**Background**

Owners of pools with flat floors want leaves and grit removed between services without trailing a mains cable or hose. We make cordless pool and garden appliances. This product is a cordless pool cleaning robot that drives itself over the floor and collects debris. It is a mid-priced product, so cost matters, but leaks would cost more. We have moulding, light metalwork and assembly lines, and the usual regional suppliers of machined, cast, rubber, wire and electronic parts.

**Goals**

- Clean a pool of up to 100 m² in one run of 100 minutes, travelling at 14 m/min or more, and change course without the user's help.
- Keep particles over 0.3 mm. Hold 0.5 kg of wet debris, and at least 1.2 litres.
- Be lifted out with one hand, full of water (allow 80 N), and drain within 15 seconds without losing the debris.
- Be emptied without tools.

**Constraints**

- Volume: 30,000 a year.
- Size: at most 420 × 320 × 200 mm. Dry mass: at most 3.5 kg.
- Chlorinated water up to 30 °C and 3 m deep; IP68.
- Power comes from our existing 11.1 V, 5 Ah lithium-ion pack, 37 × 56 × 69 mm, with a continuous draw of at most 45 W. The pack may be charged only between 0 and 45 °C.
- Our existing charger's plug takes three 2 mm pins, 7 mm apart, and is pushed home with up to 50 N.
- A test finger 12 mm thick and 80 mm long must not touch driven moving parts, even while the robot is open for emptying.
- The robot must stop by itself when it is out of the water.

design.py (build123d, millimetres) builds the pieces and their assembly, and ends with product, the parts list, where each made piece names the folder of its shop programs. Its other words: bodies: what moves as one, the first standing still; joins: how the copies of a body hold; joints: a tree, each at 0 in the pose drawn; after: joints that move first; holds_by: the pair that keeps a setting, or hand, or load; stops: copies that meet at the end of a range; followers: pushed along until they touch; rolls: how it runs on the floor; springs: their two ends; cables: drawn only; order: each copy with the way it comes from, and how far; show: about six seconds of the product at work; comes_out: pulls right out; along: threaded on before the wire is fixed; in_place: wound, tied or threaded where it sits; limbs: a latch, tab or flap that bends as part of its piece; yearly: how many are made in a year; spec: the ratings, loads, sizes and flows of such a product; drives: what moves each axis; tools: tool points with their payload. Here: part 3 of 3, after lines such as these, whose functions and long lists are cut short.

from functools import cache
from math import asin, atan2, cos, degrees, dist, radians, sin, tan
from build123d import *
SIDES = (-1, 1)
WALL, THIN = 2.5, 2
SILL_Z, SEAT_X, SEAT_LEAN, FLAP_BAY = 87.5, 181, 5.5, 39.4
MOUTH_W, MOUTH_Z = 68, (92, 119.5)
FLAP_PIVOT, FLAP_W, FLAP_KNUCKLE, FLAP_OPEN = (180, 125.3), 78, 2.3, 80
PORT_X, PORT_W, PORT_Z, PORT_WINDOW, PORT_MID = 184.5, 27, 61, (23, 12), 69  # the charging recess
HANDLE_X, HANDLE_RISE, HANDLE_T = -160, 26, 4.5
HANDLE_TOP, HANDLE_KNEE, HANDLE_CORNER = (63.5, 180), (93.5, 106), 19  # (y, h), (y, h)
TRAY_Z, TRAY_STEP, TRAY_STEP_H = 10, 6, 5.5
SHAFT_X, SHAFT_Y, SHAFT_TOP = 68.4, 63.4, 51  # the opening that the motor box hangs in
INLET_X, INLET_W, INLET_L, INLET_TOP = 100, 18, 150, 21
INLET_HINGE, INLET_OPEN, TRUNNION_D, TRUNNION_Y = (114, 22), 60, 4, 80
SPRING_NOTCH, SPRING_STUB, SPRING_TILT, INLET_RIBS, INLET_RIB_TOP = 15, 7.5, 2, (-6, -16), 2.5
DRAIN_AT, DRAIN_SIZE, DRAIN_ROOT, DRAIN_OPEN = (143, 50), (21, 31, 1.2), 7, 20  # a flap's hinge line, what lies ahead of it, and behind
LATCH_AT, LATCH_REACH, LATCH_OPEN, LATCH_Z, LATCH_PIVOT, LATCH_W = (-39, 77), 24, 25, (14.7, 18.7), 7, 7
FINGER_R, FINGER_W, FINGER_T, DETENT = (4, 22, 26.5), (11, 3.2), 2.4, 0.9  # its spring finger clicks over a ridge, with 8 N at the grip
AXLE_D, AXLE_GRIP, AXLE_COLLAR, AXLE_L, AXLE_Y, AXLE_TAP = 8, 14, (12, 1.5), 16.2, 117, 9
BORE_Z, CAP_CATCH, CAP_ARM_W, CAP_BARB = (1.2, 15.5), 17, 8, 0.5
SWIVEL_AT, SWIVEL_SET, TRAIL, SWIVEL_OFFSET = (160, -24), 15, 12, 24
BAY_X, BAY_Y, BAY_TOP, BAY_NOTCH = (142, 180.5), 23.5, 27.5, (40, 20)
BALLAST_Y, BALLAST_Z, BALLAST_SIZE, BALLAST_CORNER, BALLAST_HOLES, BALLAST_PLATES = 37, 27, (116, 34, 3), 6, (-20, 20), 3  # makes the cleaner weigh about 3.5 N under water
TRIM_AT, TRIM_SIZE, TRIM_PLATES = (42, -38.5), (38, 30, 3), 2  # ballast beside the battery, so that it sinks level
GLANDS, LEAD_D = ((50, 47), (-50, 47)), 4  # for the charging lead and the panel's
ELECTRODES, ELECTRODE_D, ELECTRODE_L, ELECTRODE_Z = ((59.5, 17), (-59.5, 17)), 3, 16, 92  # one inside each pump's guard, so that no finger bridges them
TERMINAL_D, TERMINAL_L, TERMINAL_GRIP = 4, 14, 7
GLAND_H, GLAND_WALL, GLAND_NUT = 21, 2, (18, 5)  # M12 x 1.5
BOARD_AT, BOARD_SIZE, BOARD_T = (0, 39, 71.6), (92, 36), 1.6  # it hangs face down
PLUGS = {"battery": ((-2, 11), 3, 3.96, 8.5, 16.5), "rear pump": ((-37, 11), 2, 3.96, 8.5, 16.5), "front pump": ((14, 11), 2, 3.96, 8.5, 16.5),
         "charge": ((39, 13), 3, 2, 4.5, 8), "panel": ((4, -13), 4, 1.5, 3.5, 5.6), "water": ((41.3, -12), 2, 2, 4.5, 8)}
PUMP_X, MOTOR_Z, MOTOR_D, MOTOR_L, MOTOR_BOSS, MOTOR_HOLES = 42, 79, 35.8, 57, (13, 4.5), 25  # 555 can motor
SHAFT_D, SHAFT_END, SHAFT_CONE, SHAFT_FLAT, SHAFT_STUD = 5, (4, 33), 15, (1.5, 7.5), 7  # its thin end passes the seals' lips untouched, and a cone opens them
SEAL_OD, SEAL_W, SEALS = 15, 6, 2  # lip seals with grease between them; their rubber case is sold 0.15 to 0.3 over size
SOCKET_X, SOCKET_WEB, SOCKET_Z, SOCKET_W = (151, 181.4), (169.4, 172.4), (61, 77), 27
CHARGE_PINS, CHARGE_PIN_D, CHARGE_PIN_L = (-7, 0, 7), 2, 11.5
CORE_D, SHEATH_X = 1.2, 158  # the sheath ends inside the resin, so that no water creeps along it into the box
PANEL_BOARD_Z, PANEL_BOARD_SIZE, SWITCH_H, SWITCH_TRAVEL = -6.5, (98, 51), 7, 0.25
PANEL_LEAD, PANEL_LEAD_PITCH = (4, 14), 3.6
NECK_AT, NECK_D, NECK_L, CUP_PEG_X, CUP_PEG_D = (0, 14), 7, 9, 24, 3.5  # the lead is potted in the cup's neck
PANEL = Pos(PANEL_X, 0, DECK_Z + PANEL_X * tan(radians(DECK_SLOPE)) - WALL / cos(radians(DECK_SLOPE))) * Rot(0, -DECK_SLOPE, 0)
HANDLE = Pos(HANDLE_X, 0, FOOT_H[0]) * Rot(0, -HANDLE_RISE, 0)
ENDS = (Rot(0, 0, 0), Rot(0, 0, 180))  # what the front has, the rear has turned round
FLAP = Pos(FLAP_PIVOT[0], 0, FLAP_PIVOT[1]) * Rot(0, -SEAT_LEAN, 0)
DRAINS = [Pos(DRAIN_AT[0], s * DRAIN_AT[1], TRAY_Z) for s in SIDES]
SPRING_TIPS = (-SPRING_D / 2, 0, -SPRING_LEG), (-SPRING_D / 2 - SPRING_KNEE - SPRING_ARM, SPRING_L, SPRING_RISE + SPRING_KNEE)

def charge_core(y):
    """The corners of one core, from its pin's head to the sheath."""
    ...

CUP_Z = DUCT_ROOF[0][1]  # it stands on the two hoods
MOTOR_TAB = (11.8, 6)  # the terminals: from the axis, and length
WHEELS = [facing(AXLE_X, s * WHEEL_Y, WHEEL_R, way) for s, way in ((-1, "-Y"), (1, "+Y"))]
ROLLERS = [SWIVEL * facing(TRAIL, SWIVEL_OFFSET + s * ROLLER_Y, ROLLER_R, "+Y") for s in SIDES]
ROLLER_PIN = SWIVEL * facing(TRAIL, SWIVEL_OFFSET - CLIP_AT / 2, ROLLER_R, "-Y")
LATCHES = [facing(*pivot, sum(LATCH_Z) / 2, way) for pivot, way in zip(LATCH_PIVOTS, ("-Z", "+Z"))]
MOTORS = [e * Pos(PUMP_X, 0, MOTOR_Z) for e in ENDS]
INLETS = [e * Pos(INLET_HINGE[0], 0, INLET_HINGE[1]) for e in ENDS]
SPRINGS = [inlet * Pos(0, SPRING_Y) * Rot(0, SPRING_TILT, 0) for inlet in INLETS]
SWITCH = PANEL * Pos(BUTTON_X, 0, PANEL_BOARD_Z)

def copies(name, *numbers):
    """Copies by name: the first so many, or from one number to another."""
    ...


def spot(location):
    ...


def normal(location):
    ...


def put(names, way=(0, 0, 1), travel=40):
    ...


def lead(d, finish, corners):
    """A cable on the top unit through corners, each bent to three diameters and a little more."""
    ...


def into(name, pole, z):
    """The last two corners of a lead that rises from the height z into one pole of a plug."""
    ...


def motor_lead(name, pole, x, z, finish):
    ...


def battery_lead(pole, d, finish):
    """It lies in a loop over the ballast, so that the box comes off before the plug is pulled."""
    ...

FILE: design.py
def tail(name, gland, pole, d, finish):
    """One core of a lead, from the end of its sheath to its plug."""
    x, z = gland[0] + (d if gland[0] > 0 else -d) * (pole - (PLUGS[name][1] + 1) / 2), 57 - 1.5 * pole
    return lead(d, finish, [(x, gland[1], SHEATH_Z), (x, gland[1], z), *into(name, pole, z)])


def panel_core(pole, finish):
    off = pole - 2.5
    pad = (PANEL * Pos(PANEL_LEAD[0], PANEL_LEAD[1] + off * PANEL_LEAD_PITCH, PANEL_BOARD_Z - BOARD_T)).position
    neck, high = (NECK_AT[0], NECK_AT[1] + off), CUP_Z + 5
    return lead(1, finish, [pad, (pad.X, pad.Y, high), (*neck, high), (*neck, CUP_Z + 1)])


def electrode_lead(at, pole, finish):
    z = 47
    end = into("water", pole, z)
    return lead(1.2, finish, [(*at, ELECTRODE_Z - ELECTRODE_L + TERMINAL_GRIP - TERMINAL_L), (*at, z), (at[0], end[0][1], z), *end])


def made(folder, material, finish, **more):
    return {"folder": folder, "material": material, "finish": finish, **more}


def stainless(name, **more):
    return {"bought": name, "material": "stainless steel 316", "finish": "stainless steel", **more}


def bought(name, material, finish, grams, **more):
    return {"bought": name, "material": material, "finish": finish, "grams": grams, **more}


def tapped(d, pitch, start, end, male=False):
    return {"male": male, "d": d, "pitch": pitch, "from": list(start), "to": list(end)}


WHITE, GREY, DARK, BLACK, PALE = "#d9d8e2 plastic", "#6d6b7a plastic", "#575562 plastic", "#26252b plastic", "#9896a8 plastic"
MOTOR = "brushed DC motor RS-555, 11.1 V 40 W: 0.07 N m at 3.6 A, 5000 rpm free, 0.17 N m stalled; long 5 mm pump shaft of ground stainless steel, 50 HRC, with flat and M3 end"
TACT, GLAND_NAME = "tactile switch 6 x 6 x 7, surface mount, 5.2 N", "nylon cable gland M12 x 1.5 for a cable of 3.5 to 7 mm, IP68, with sealing ring and locknut"
ABOVE, BELOW, LEFT, RIGHT = (0, 0, 1), (0, 0, -1), (0, 1, 0), (0, -1, 0)
OUT_OF_PANEL, INTO_PANEL, ROLLER_AXIS = normal(PANEL), normal(PANEL * Rot(180, 0, 0)), normal(ROLLERS[0])
PLUG_COPIES = ["Battery plug-1", *copies("Motor plug", 2), "Charge plug-1", "Panel plug-1", "Electrode plug-1"]
TWO, PAIR = ((1, "front"), (2, "rear")), ((1, "right"), (2, "left"))
SHEATH_Z, CORES = 63, ("red rubber", "white rubber", "black rubber")  # where the leads' sheaths end in the box
PANEL_CORES = ("red rubber", "green rubber", "white rubber", "black rubber")

product = {
    "name": "Cordless pool cleaning robot",
    "yearly": 30000,
    "pieces": {
        "Shell": made("shell", "ASA", WHITE),
        "Handle": made("handle", "PP-GF30", GREY),
        "Nozzle flap": made("nozzle_flap", "ASA", PALE),
        "Flap pin": made("flap_pin", "stainless steel 316", "stainless steel"),
        "Float": made("float", "foam", "white foam"),  # rigid closed-cell polystyrene
        "Tray": made("tray", "ASA", DARK),
        "Filter frame": made("filter_frame", "PP", BLACK),
        "Filter mesh": made("filter_mesh", "fabric", "light grey fabric"),
        "Inlet flap": made("inlet_flap", "acetal (POM)", GREY),
        "Inlet spring": made("inlet_spring", "stainless spring steel 301", "stainless steel"),
        "Drain flap": made("drain_flap", "silicone", "dark grey rubber"),
        "Scraper": made("scraper", "silicone", "dark grey rubber"),
        "Wheel": made("wheel", "ASA", "#c4c2cf plastic"),
        "Tread": made("tread", "TPE", "#4b4a53 rubber"),
        "Hub cap": made("hub_cap", "ASA", "#8785a0 plastic"),
        "Stub axle": made("stub_axle", "stainless steel 316", "stainless steel", threads=[tapped(4, 0.7, (0, 0, AXLE_L), (0, 0, AXLE_L - AXLE_TAP))]),
        "Fork": made("fork", "acetal (POM)", DARK),
        "Roller": made("roller", "acetal (POM)", DARK),
        "Roller pin": made("roller_pin", "stainless steel 316", "stainless steel"),
        "Kingpin": made("kingpin", "stainless steel 316", "stainless steel"),
        "Motor box": made("motor_box", "PC-ABS V0", BLACK),
        "Lid": made("lid", "PC-ABS V0", BLACK),
        "Lid seal": made("lid_seal", "rubber EPDM", "black rubber"),
        "Latch": made("latch", "acetal (POM)", DARK),
        "Ballast plate": made("ballast_plate", "galvanised steel DX51D", "zinc steel"),
        "Trim plate": made("trim_plate", "galvanised steel DX51D", "zinc steel"),
        "Battery pad": made("battery_pad", "foam", "dark grey foam"),
        "Motor plate": made("motor_plate", "galvanised steel DX51D", "zinc steel"),
        "Seal housing": made("seal_housing", "aluminium 6061-T6", "dark grey anodised aluminium"),
        "Propeller": made("propeller", "acetal (POM)", "white plastic"),
        "Duct floor": made("duct_floor", "ABS", GREY),
        "Duct hood": made("duct_hood", "ABS", GREY),
        "Charging socket": made("charging_socket", "PBT-GF30 V0", BLACK),
        "Charge pin": made("charge_pin", "stainless steel 316", "stainless steel"),
        "Water electrode": made("water_electrode", "stainless steel 316", "stainless steel"),
        "Panel": made("panel", "PC", PALE),
        "Panel cup": made("panel_cup", "PC", PALE),
        "Light bar": made("light_bar", "PC", "#8fe0e4 plastic"),
        "Button": made("button", "silicone", "#403f4a rubber"),
        "Button frame": made("button_frame", "PC", PALE),
        "Main board": made("main_board", "FR4", "green plastic"),
        "Panel board": made("panel_board", "FR4", "green plastic"),
        "Motor": bought(MOTOR, "steel", "zinc steel", 212, threads=[tapped(3, 0.5, (0, s * MOTOR_HOLES / 2, 0), (0, s * MOTOR_HOLES / 2, -4)) for s in SIDES]),
        "Motor shaft": bought(MOTOR, "stainless steel 420", "stainless steel", 13, threads=[tapped(3, 0.5, (0, 0, SHAFT_END[1] + SHAFT_STUD), (0, 0, SHAFT_END[1]), True)]),
        "Shaft seal": bought("rotary shaft seal 5 x 15 x 6, pressure type for 3 bar at 4000 rpm, FKM, stainless spring", "rubber FKM", "brown rubber", 2),
        "Battery": bought("lithium-ion battery pack 3S2P 18650, 11.1 V 5 Ah, with protection board and thermistor", "steel", "blue plastic", 295),
        "Gland": bought(GLAND_NAME, "pa6", "light grey plastic", 3.6, threads=[tapped(12, 1.5, (0, 0, 1), (0, 0, -7), True)]),
        "Gland ring": bought(GLAND_NAME, "rubber EPDM", "black rubber", 0.2),
        "Gland nut": bought(GLAND_NAME, "pa6", "light grey plastic", 1, threads=[tapped(12, 1.5, (0, 0, GLAND_NUT[1]), (0, 0, 0))]),
        "Battery plug": bought("JST VH header and plug, 3 poles, 10 A", "pa6", "white plastic", 2.2),
        "Motor plug": bought("JST VH header and plug, 2 poles, 10 A", "pa6", "white plastic", 1.5),
        "Charge plug": bought("JST PH header and plug, 3 poles, 2 A", "pa6", "white plastic", 0.4),
        "Panel plug": bought("JST ZH header and plug, 4 poles", "pa6", "white plastic", 0.2),
        "Electrode plug": bought("JST PH header and plug, 2 poles", "pa6", "white plastic", 0.3),
        "Electrode terminal": bought("crimp socket terminal for a 3 mm pin, tinned spring brass", "brass C260", "tin", 0.6, flexible=True),
        "Switch": bought(TACT, "pa6", BLACK, 0.25),
        "Switch plunger": bought(TACT, "pom", GREY, 0.05),
        "Potting": bought("epoxy potting resin", "resin", BLACK, 4.4),
        "Neck potting": bought("epoxy potting resin", "resin", BLACK, 0.3),
        "Desiccant": bought("silica gel sachet 5 g, self-adhesive", "felt", "white", 5),
        "Housing ring": {"bought": "ORING 16.5x1.5", "material": "rubber EPDM"},
        "Roller clip": stainless("DIN6799 4"),
        "Large washer": stainless("large washer ISO7093 M4, 12 x 1, A4", grams=0.8),
        "Small washer": stainless("large washer ISO7093 M3.5, 11 x 0.8, A4", grams=0.5),
        # Wheel and motor screws have a polyamide locking patch
        "Wheel screw": stainless("ISO7045 M4x8"),
        "Motor screw": stainless("ISO7045 M3x6"),
        "Propeller nut": stainless("ISO10511 M3"),
        "Body screw": stainless("TAPPING 3.5x13"),
        "Long screw": stainless("TAPPING 2.9x13"),
        "Short screw": stainless("TAPPING 2.9x9.5"),
        "Panel screw": stainless("TAPPING 2.2x6.5"),
    },

    "bodies": {
        "chassis": ["Tray-1"],
        "top": ["Shell-1", "Handle-1", *copies("Body screw", 8), *copies("Flap pin", 4), *copies("Float", 2), "Motor box-1", "Lid-1", "Lid seal-1", *copies("Long screw", 20),
                *copies("Short screw", 20), *copies("Motor screw", 4), *copies("Shaft seal", 2 * SEALS), "Charging socket-1", *copies("Charge pin", 3), "Potting-1",
                *[copy for name in ("Motor", "Motor plate", "Seal housing", "Housing ring", "Duct floor", "Duct hood", "Gland", "Gland ring", "Gland nut", "Water electrode", "Electrode terminal")
                  for copy in copies(name, 2)],
                "Main board-1", *PLUG_COPIES, "Battery-1", *copies("Battery pad", 2), *copies("Ballast plate", BALLAST_PLATES), *copies("Trim plate", 2 * TRIM_PLATES),
                *copies("Small washer", 6), "Desiccant-1",
                "Panel-1", "Light bar-1", "Button-1", "Button frame-1", "Panel board-1", "Switch-1", *copies("Panel screw", 6), "Panel cup-1", "Neck potting-1"],
        **{f"{end} rotor": [f"{name}-{k}" for name in ("Motor shaft", "Propeller", "Propeller nut")] for k, end in TWO},
        **{f"{end} nozzle flap": [f"Nozzle flap-{k}"] for k, end in TWO},
        **{f"{end} inlet flap": [f"Inlet flap-{k}"] for k, end in TWO},
        **{f"{side} latch": [f"Latch-{k}"] for k, side in PAIR},
        **{f"{side} wheel": [f"{name}-{k}" for name in ("Wheel", "Tread", "Hub cap")] for k, side in PAIR},
        "fork": ["Fork-1", "Kingpin-1", "Roller pin-1", "Roller clip-1"],
        "right roller": ["Roller-1"],
        "left roller": ["Roller-2"],
        "plunger": ["Switch plunger-1"],
    },
    "joins": [
        ["Filter frame-1", "Filter mesh-1", "overmould"], ["Filter frame-1", "Tray-1", "rests"], ["Kingpin-1", "Fork-1", "press"], ["Roller pin-1", "Fork-1", "press"],
        *[row for k in (1, 2) for row in (
            [f"Scraper-{k}", "Tray-1", "snap"], [f"Drain flap-{k}", "Tray-1", "snap"], [f"Stub axle-{k}", "Tray-1", "press"], [f"Tread-{k}", f"Wheel-{k}", "overmould"],
            [f"Hub cap-{k}", f"Wheel-{k}", "snap"], [f"Water electrode-{k}", "Lid-1", "glue"], [f"Electrode terminal-{k}", f"Water electrode-{k}", "clamp"], [f"Float-{k}", "Shell-1", "press"],
            *([seal, f"Seal housing-{k}", "press"] for seal in copies("Shaft seal", 2 * k - 1, 2 * k)))],
        *[[pin, "Shell-1", "press"] for pin in copies("Flap pin", 4)],
        *[[pin, "Charging socket-1", "press"] for pin in copies("Charge pin", 3)],
        *[[plug, "Main board-1", "solder"] for plug in PLUG_COPIES],
        ["Roller clip-1", "Roller pin-1", "snap"], ["Potting-1", "Charging socket-1", "glue"], ["Neck potting-1", "Panel cup-1", "glue"],
        ["Battery pad-1", "Motor box-1", "glue"], ["Battery pad-2", "Lid-1", "glue"], ["Desiccant-1", "Lid-1", "glue"],
        ["Switch-1", "Panel board-1", "solder"],
        *[[copy, "Panel-1", "weld"] for copy in ("Light bar-1", "Button frame-1", "Panel cup-1")],  # ultrasonic
    ],
    "joints": [
        {"name": "lift off", "type": "slide", "on": "chassis", "moves": "top", "at": [0, 0, SHAFT_TOP], "axis": ABOVE, "range": [0, 100], "comes_out": True, "holds_by": "hand",
         "after": {f"{side} latch": LATCH_OPEN for _, side in PAIR}},
        *[joint for (k, end), e, s in zip(TWO, ENDS, (1, -1)) for joint in (
            {"name": f"{end} pump", "type": "hinge", "on": "top", "moves": f"{end} rotor", "at": spot(MOTORS[k - 1]), "axis": ABOVE},
            {"name": f"{end} nozzle", "type": "hinge", "on": "top", "moves": f"{end} nozzle flap", "at": spot(e * FLAP), "axis": [0, -s, 0], "range": [0, FLAP_OPEN], "holds_by": "load"},
            {"name": f"{end} inlet", "type": "hinge", "on": "chassis", "moves": f"{end} inlet flap", "at": spot(INLETS[k - 1]), "axis": [0, s, 0], "range": [0, INLET_OPEN], "holds_by": "load"})],
        *[{"name": f"{side} latch", "type": "hinge", "on": "chassis", "moves": f"{side} latch", "at": spot(latch), "axis": normal(latch), "range": [0, LATCH_OPEN],
           "holds_by": [f"Latch-{k}", "Tray-1"]} for (k, side), latch in zip(PAIR, LATCHES)],
        *[{"name": f"{side} wheel", "type": "hinge", "on": "chassis", "moves": f"{side} wheel", "at": spot(wheel * Pos(0, 0, sum(BORE_Z) / 2)), "axis": LEFT} for side, wheel in zip(("right", "left"), WHEELS)],
        {"name": "swivel", "type": "hinge", "on": "chassis", "moves": "fork", "at": [*SWIVEL_AT, BAY_TOP], "axis": ABOVE, "range": [-SWIVEL_SET, 0], "holds_by": "load"},
        *[{"name": f"{side} roller", "type": "hinge", "on": "fork", "moves": f"{side} roller", "at": spot(roller), "axis": ROLLER_AXIS} for side, roller in zip(("right", "left"), ROLLERS)],
        {"name": "button", "type": "slide", "on": "top", "moves": "plunger", "at": spot(SWITCH * Pos(0, 0, SWITCH_H)), "axis": INTO_PANEL, "range": [0, SWITCH_TRAVEL]},
    ],
    "limbs": [
        *[{"name": f"{side} finger", "of": f"Latch-{k}", "box": [[-FINGER_R[2] - 1, -FINGER_W[0] / 2, -FINGER_T], [-LATCH_PIVOT - 0.1, FINGER_W[0] / 2, FINGER_T]],
           "at": spot(latch * Pos(-LATCH_PIVOT, 0)), "axis": RIGHT, "range": [0, 3.5]} for (k, side), latch in zip(PAIR, LATCHES)],
        *[{"name": f"{side} drain", "of": f"Drain flap-{k}", "box": [[0.1, -DRAIN_SIZE[1], -THIN], [DRAIN_SIZE[0] + 1, DRAIN_SIZE[1], 1]],
           "at": spot(drain), "axis": LEFT, "range": [0, DRAIN_OPEN]} for (k, side), drain in zip(PAIR, DRAINS)],
    ],
    "followers": [{"joint": f"{side} finger", "between": [f"{side} finger", "Tray-1"], "toward": -1} for _, side in PAIR],
    "springs": [{"copy": f"Inlet spring-{k}", "from": ["chassis", spot(spring * Pos(SPRING_TIPS[0]))], "to": [f"{end} inlet flap", spot(spring * Pos(SPRING_TIPS[1]))]} for (k, end), spring in zip(TWO, SPRINGS)],
    "stops": [
        *[stop for k, end in TWO for stop in (
            *({"joint": f"{end} nozzle", "at": at, "between": [f"Nozzle flap-{k}", "Shell-1"]} for at in (0, FLAP_OPEN)),
            *({"joint": f"{end} inlet", "at": at, "between": [f"Inlet flap-{k}", "Tray-1"]} for at in (0, INLET_OPEN)))],
        *({"joint": f"{side} latch", "at": at, "between": [f"Latch-{k}", "Tray-1"]} for k, side in PAIR for at in (0, LATCH_OPEN)),
        *({"joint": "swivel", "at": at, "between": ["Fork-1", "Tray-1"]} for at in (-SWIVEL_SET, 0)),
        {"joint": "lift off", "at": 0, "between": ["Shell-1", "Tray-1"]},
    ],
    # One pump at 11.1 V, as estimated: 3,500 rpm, 0.052 N m, 30 W, 150 litres a minute, 3.4 N of thrust, 23 m/min. The controller trims it to 16 m/min.
    "drives": [{"joint": f"{end} pump", "by": [f"Motor-{k}", f"Motor shaft-{k}"], "rated": 0.07, "peak": 0.14, "speed": 21600} for k, end in TWO],
    "tools": [{"on": "Tray-1", "at": [INLET_X, 0, TRAY_Z], "payload_kg": 0.5}],  # the front inlet, and a full tray of wet debris
    "rolls": {"along": [1, 0, 0], "wheels": [["right wheel", "Tread-1"], ["left wheel", "Tread-2"], ["right roller", "Roller-1"], ["left roller", "Roller-2"]]},
    # Rails. VBAT: the pack, 11.1 V (9 to 12.6), 2.7 A with one pump running, 3.6 A at its rating, held to 7 A by the shunts, behind the pack's protection board and a 10 A fuse.
    #   CHG: the outside charger, 12.6 V 1.8 A, through the back-to-back MOSFETs Q3 and Q4 into VBAT. They are off until U1 reads the pack between 0 and 45 C, and keep the wet pins dead.
    #   VIN: VBAT or CHG through the diodes D4 and D3, so that a flat pack can be woken; it feeds the light bar and the regulator U2 for +3V3, 40 mA.
    # Front and rear motor: low-side MOSFETs Q1 and Q2 with freewheel diodes, one at a time; two 0.75 mm2 leads each, to J2 and J3. Each motor's plus tab faces the battery, and it turns anticlockwise seen on its shaft.
    # Pack: two 0.75 mm2 leads and the thermistor's, to J1. Charging socket: three cores (plus, minus, charger sensed), through the front gland to J4.
    # Button and light bar: four cores, through the rear gland to J5. Water electrodes: one lead each, to J6, coupled by capacitors. The accelerometer U3 is on the main board.
    # The button, dry electrodes, a stall, a low or hot pack, or the charger make the controller U1 cut both MOSFETs; their gates are pulled down.
    # Both sheathed leads come ready made, with gland and plug on them: the plugs pass the lid's holes and the locknuts. Their other ends are fixed first, and potted.
    "cables": [
        battery_lead(1, 1.6, "red rubber"), battery_lead(2, 1, "white rubber"), battery_lead(3, 1.6, "black rubber"),
        motor_lead("front pump", 1, PUMP_X - MOTOR_TAB[0], 45, "red rubber"), motor_lead("front pump", 2, PUMP_X + MOTOR_TAB[0], 40, "black rubber"),
        motor_lead("rear pump", 1, MOTOR_TAB[0] - PUMP_X, 45, "red rubber"), motor_lead("rear pump", 2, -PUMP_X - MOTOR_TAB[0], 40, "black rubber"),
        electrode_lead(ELECTRODES[0], 2, "yellow rubber"), electrode_lead(ELECTRODES[1], 1, "blue rubber"),
        *[panel_core(pole, finish) for pole, finish in enumerate(PANEL_CORES, 1)],
        # Its loop lets the panel be laid aside, so that a hood comes off a propeller with the box shut
        lead(LEAD_D, "black rubber", [(*NECK_AT, CUP_Z + 1), (*NECK_AT, 99), (NECK_AT[0], GLANDS[1][1], 99), (NECK_AT[0], GLANDS[1][1], 126), (*GLANDS[1], 126), (*GLANDS[1], SHEATH_Z)]),
        *[tail("panel", GLANDS[1], pole, 1, finish) for pole, finish in enumerate(PANEL_CORES, 1)],
        *[lead(CORE_D, finish, charge_core(y)) for y, finish in zip(CHARGE_PINS, CORES)],
        lead(LEAD_D, "black rubber", [(SHEATH_X, 0, PORT_MID), (122, 0, PORT_MID), (92, GLANDS[0][1], PORT_MID), (92, GLANDS[0][1], 122), (*GLANDS[0], 122), (*GLANDS[0], SHEATH_Z)]),
        *[tail("charge", GLANDS[0], pole, CORE_D, finish) for pole, finish in enumerate(CORES, 1)],
    ],
    "order": [
        {"group": "panel", "steps": [
            {"put": ["Panel-1"]}, put("Light bar-1", INTO_PANEL), put("Button-1", INTO_PANEL), put("Button frame-1", INTO_PANEL),
            {"group": "panel board", "steps": [{"put": ["Panel board-1"]}, put(["Switch-1", "Switch plunger-1"], OUT_OF_PANEL)]},
            put("@panel board", INTO_PANEL), put(copies("Panel screw", 6), INTO_PANEL), put("Panel cup-1", BELOW, 60), {"put": ["Neck potting-1"], "in_place": "poured"}]},
        {"group": "socket", "steps": [{"put": ["Charging socket-1"]}, put(copies("Charge pin", 3), (-1, 0, 0)), {"put": ["Potting-1"], "in_place": "poured"}]},
        {"group": "main board", "steps": [{"put": ["Main board-1"]}, put(PLUG_COPIES, BELOW)]},
        *[group for k, end in TWO for group in (
            {"group": f"{end} housing", "steps": [{"put": [f"Seal housing-{k}"]}, *[put(seal) for seal in copies("Shaft seal", 2 * k - 1, 2 * k)]]},
            {"group": f"{end} motor", "steps": [{"put": [f"Motor-{k}", f"Motor shaft-{k}"]}, put(f"@{end} housing", ABOVE, 50), put(f"Motor plate-{k}", ABOVE, 50),
                                                put(copies("Motor screw", 2 * k - 1, 2 * k)), put(f"Housing ring-{k}")]})],
        {"group": "box", "steps": [
            {"put": ["Motor box-1"]}, *[put(plate, ABOVE, 70) for plate in copies("Ballast plate", BALLAST_PLATES)], *[put(plate, ABOVE, 70) for plate in copies("Trim plate", 2 * TRIM_PLATES)],
            put(copies("Small washer", 4), ABOVE, 70), put(copies("Short screw", 15, 18), ABOVE, 70), put("Battery pad-1", ABOVE, 70), put("Battery-1", ABOVE, 70), put("Lid seal-1")]},
        {"group": "power unit", "steps": [
            {"put": ["Lid-1"]}, put(copies("Water electrode", 2)), put(copies("Electrode terminal", 2), BELOW), put(copies("Gland nut", 2), BELOW), put(copies("Gland ring", 2)), put(copies("Gland", 2)),
            put("@front motor", BELOW, 50), put("@rear motor", BELOW, 50), put(copies("Short screw", 4), BELOW, 70), put("@main board", BELOW, 70), put(copies("Short screw", 11, 14), BELOW, 70),
            put(copies("Propeller", 2)), put(copies("Propeller nut", 2)), put(copies("Duct floor", 2), ABOVE, 50), put(copies("Duct hood", 2), ABOVE, 50),
            put([*copies("Long screw", 13, 20), *copies("Short screw", 5, 8)], ABOVE, 60), put("@socket", BELOW, 60), put(copies("Short screw", 9, 10), BELOW, 60),
            put("@panel", ABOVE, 50), put(["Battery pad-2", "Desiccant-1"], BELOW, 70), put("@box", BELOW, 80), put(copies("Long screw", 12), BELOW, 90)]},
        {"group": "top", "steps": [
            {"put": ["Shell-1"]}, put("Handle-1", ABOVE, 80), put(copies("Body screw", 4), normal(HANDLE * Rot(180, 0, 0)), 90),
            put("Nozzle flap-1", (1, 0, 0)), put("Nozzle flap-2", (-1, 0, 0)), put(["Flap pin-1", "Flap pin-4"], RIGHT), put(["Flap pin-2", "Flap pin-3"], LEFT),
            put(copies("Float", 2), BELOW, 90), put("@power unit", BELOW, 130), put(copies("Body screw", 5, 8), BELOW, 110)]},
        {"group": "castor", "steps": [
            {"put": ["Fork-1"]}, put("Kingpin-1"), put(copies("Roller", 2), BELOW), put("Roller pin-1", normal(ROLLER_PIN), 50), put("Roller clip-1", [-v for v in Plane(ROLLER_PIN).x_dir], 20)]},
        *[{"group": f"{end} inlet", "steps": [{"put": [f"Inlet flap-{k}"]}, {"put": [f"Inlet spring-{k}"], "path": [[0, s * SPRING_STUB, 0], [s * 20, 0, 20]]}]} for (k, end), s in zip(TWO, (1, -1))],
        *[{"group": f"wheel {k}", "steps": [{"put": [f"Wheel-{k}"]}, put(f"Tread-{k}", way)]} for k, way in ((1, RIGHT), (2, LEFT))],
        {"put": ["Tray-1"]},
        *[put(name, way, 50) for k, way in ((1, RIGHT), (2, LEFT)) for name in (f"Stub axle-{k}", f"@wheel {k}", f"Large washer-{k}", f"Wheel screw-{k}", f"Hub cap-{k}")],
        put("@castor", BELOW, 60), put(copies("Latch", 2), BELOW), put(copies("Small washer", 11, 13), BELOW), put(copies("Short screw", 25, 27), BELOW),
        put([*copies("Scraper", 2), *copies("Drain flap", 2)], BELOW),
        *[put(f"@{end} inlet", ABOVE, 110) for _, end in TWO], put(copies("Small washer", 7, 10), ABOVE, 110), put(copies("Short screw", 21, 24), ABOVE, 110),
        {"group": "filter", "steps": [{"put": ["Filter mesh-1"]}, put("Filter frame-1", BELOW)]},
        put("@filter", ABOVE, 100), put("@top", ABOVE, 110),
        put(copies("Small washer", 5, 6), BELOW), put(copies("Short screw", 19, 20), BELOW),
    ],
    "show": [
        {"move": {"button": SWITCH_TRAVEL}, "light": True, "seconds": 0.3},
        {"move": {"button": 0, "rear pump": 720, "rear nozzle": FLAP_OPEN, "front inlet": INLET_OPEN, "rear inlet": INLET_OPEN}, "seconds": 0.7},
        {"move": {"rear pump": 4320, "roll": 400}, "seconds": 1.6, "steady": True},
        {"move": {"rear nozzle": 0, "front inlet": 0, "rear inlet": 0}, "seconds": 0.5},
        {"move": {"front pump": 720, "front nozzle": FLAP_OPEN, "front inlet": INLET_OPEN, "rear inlet": INLET_OPEN, "swivel": -SWIVEL_SET}, "seconds": 0.7},
        {"move": {"front pump": 4320, "roll": 0}, "seconds": 1.6, "steady": True},
        {"move": {"front nozzle": 0, "front inlet": 0, "rear inlet": 0, "swivel": 0}, "seconds": 0.6},
    ],
    "spec": {
        "size": [378, 290, 180], "grams": 3100, "volts": 11.1, "watts": 45, "ip": 68, "run_hours": 1.67,
        "flows": [{"of": "water", "bar": 0.02, "in": [s * INLET_X, 0, TRAY_Z + 2], "out": [s * (SEAT_X - 3), 0, sum(MOUTH_Z) / 2], "bore": 8,
                   "open": {f"{end} inlet": INLET_OPEN, f"{end} nozzle": FLAP_OPEN}} for (_, end), s in zip(TWO, (1, -1))],
        "loads": [{"on": "Handle-1", "newtons": 80, "way": ABOVE, "at": [HANDLE_X - 10, 0, HANDLE_TOP[1] - 10]},  # lifted out, full of water
                  {"on": "Charging socket-1", "newtons": 50, "way": [-1, 0, 0], "at": [SOCKET_X[1], 0, PORT_MID]},  # the charger's plug pushed home
                  {"in": "Motor box-1", "bar": 0.3}],  # 3 m of water outside it
    },
}
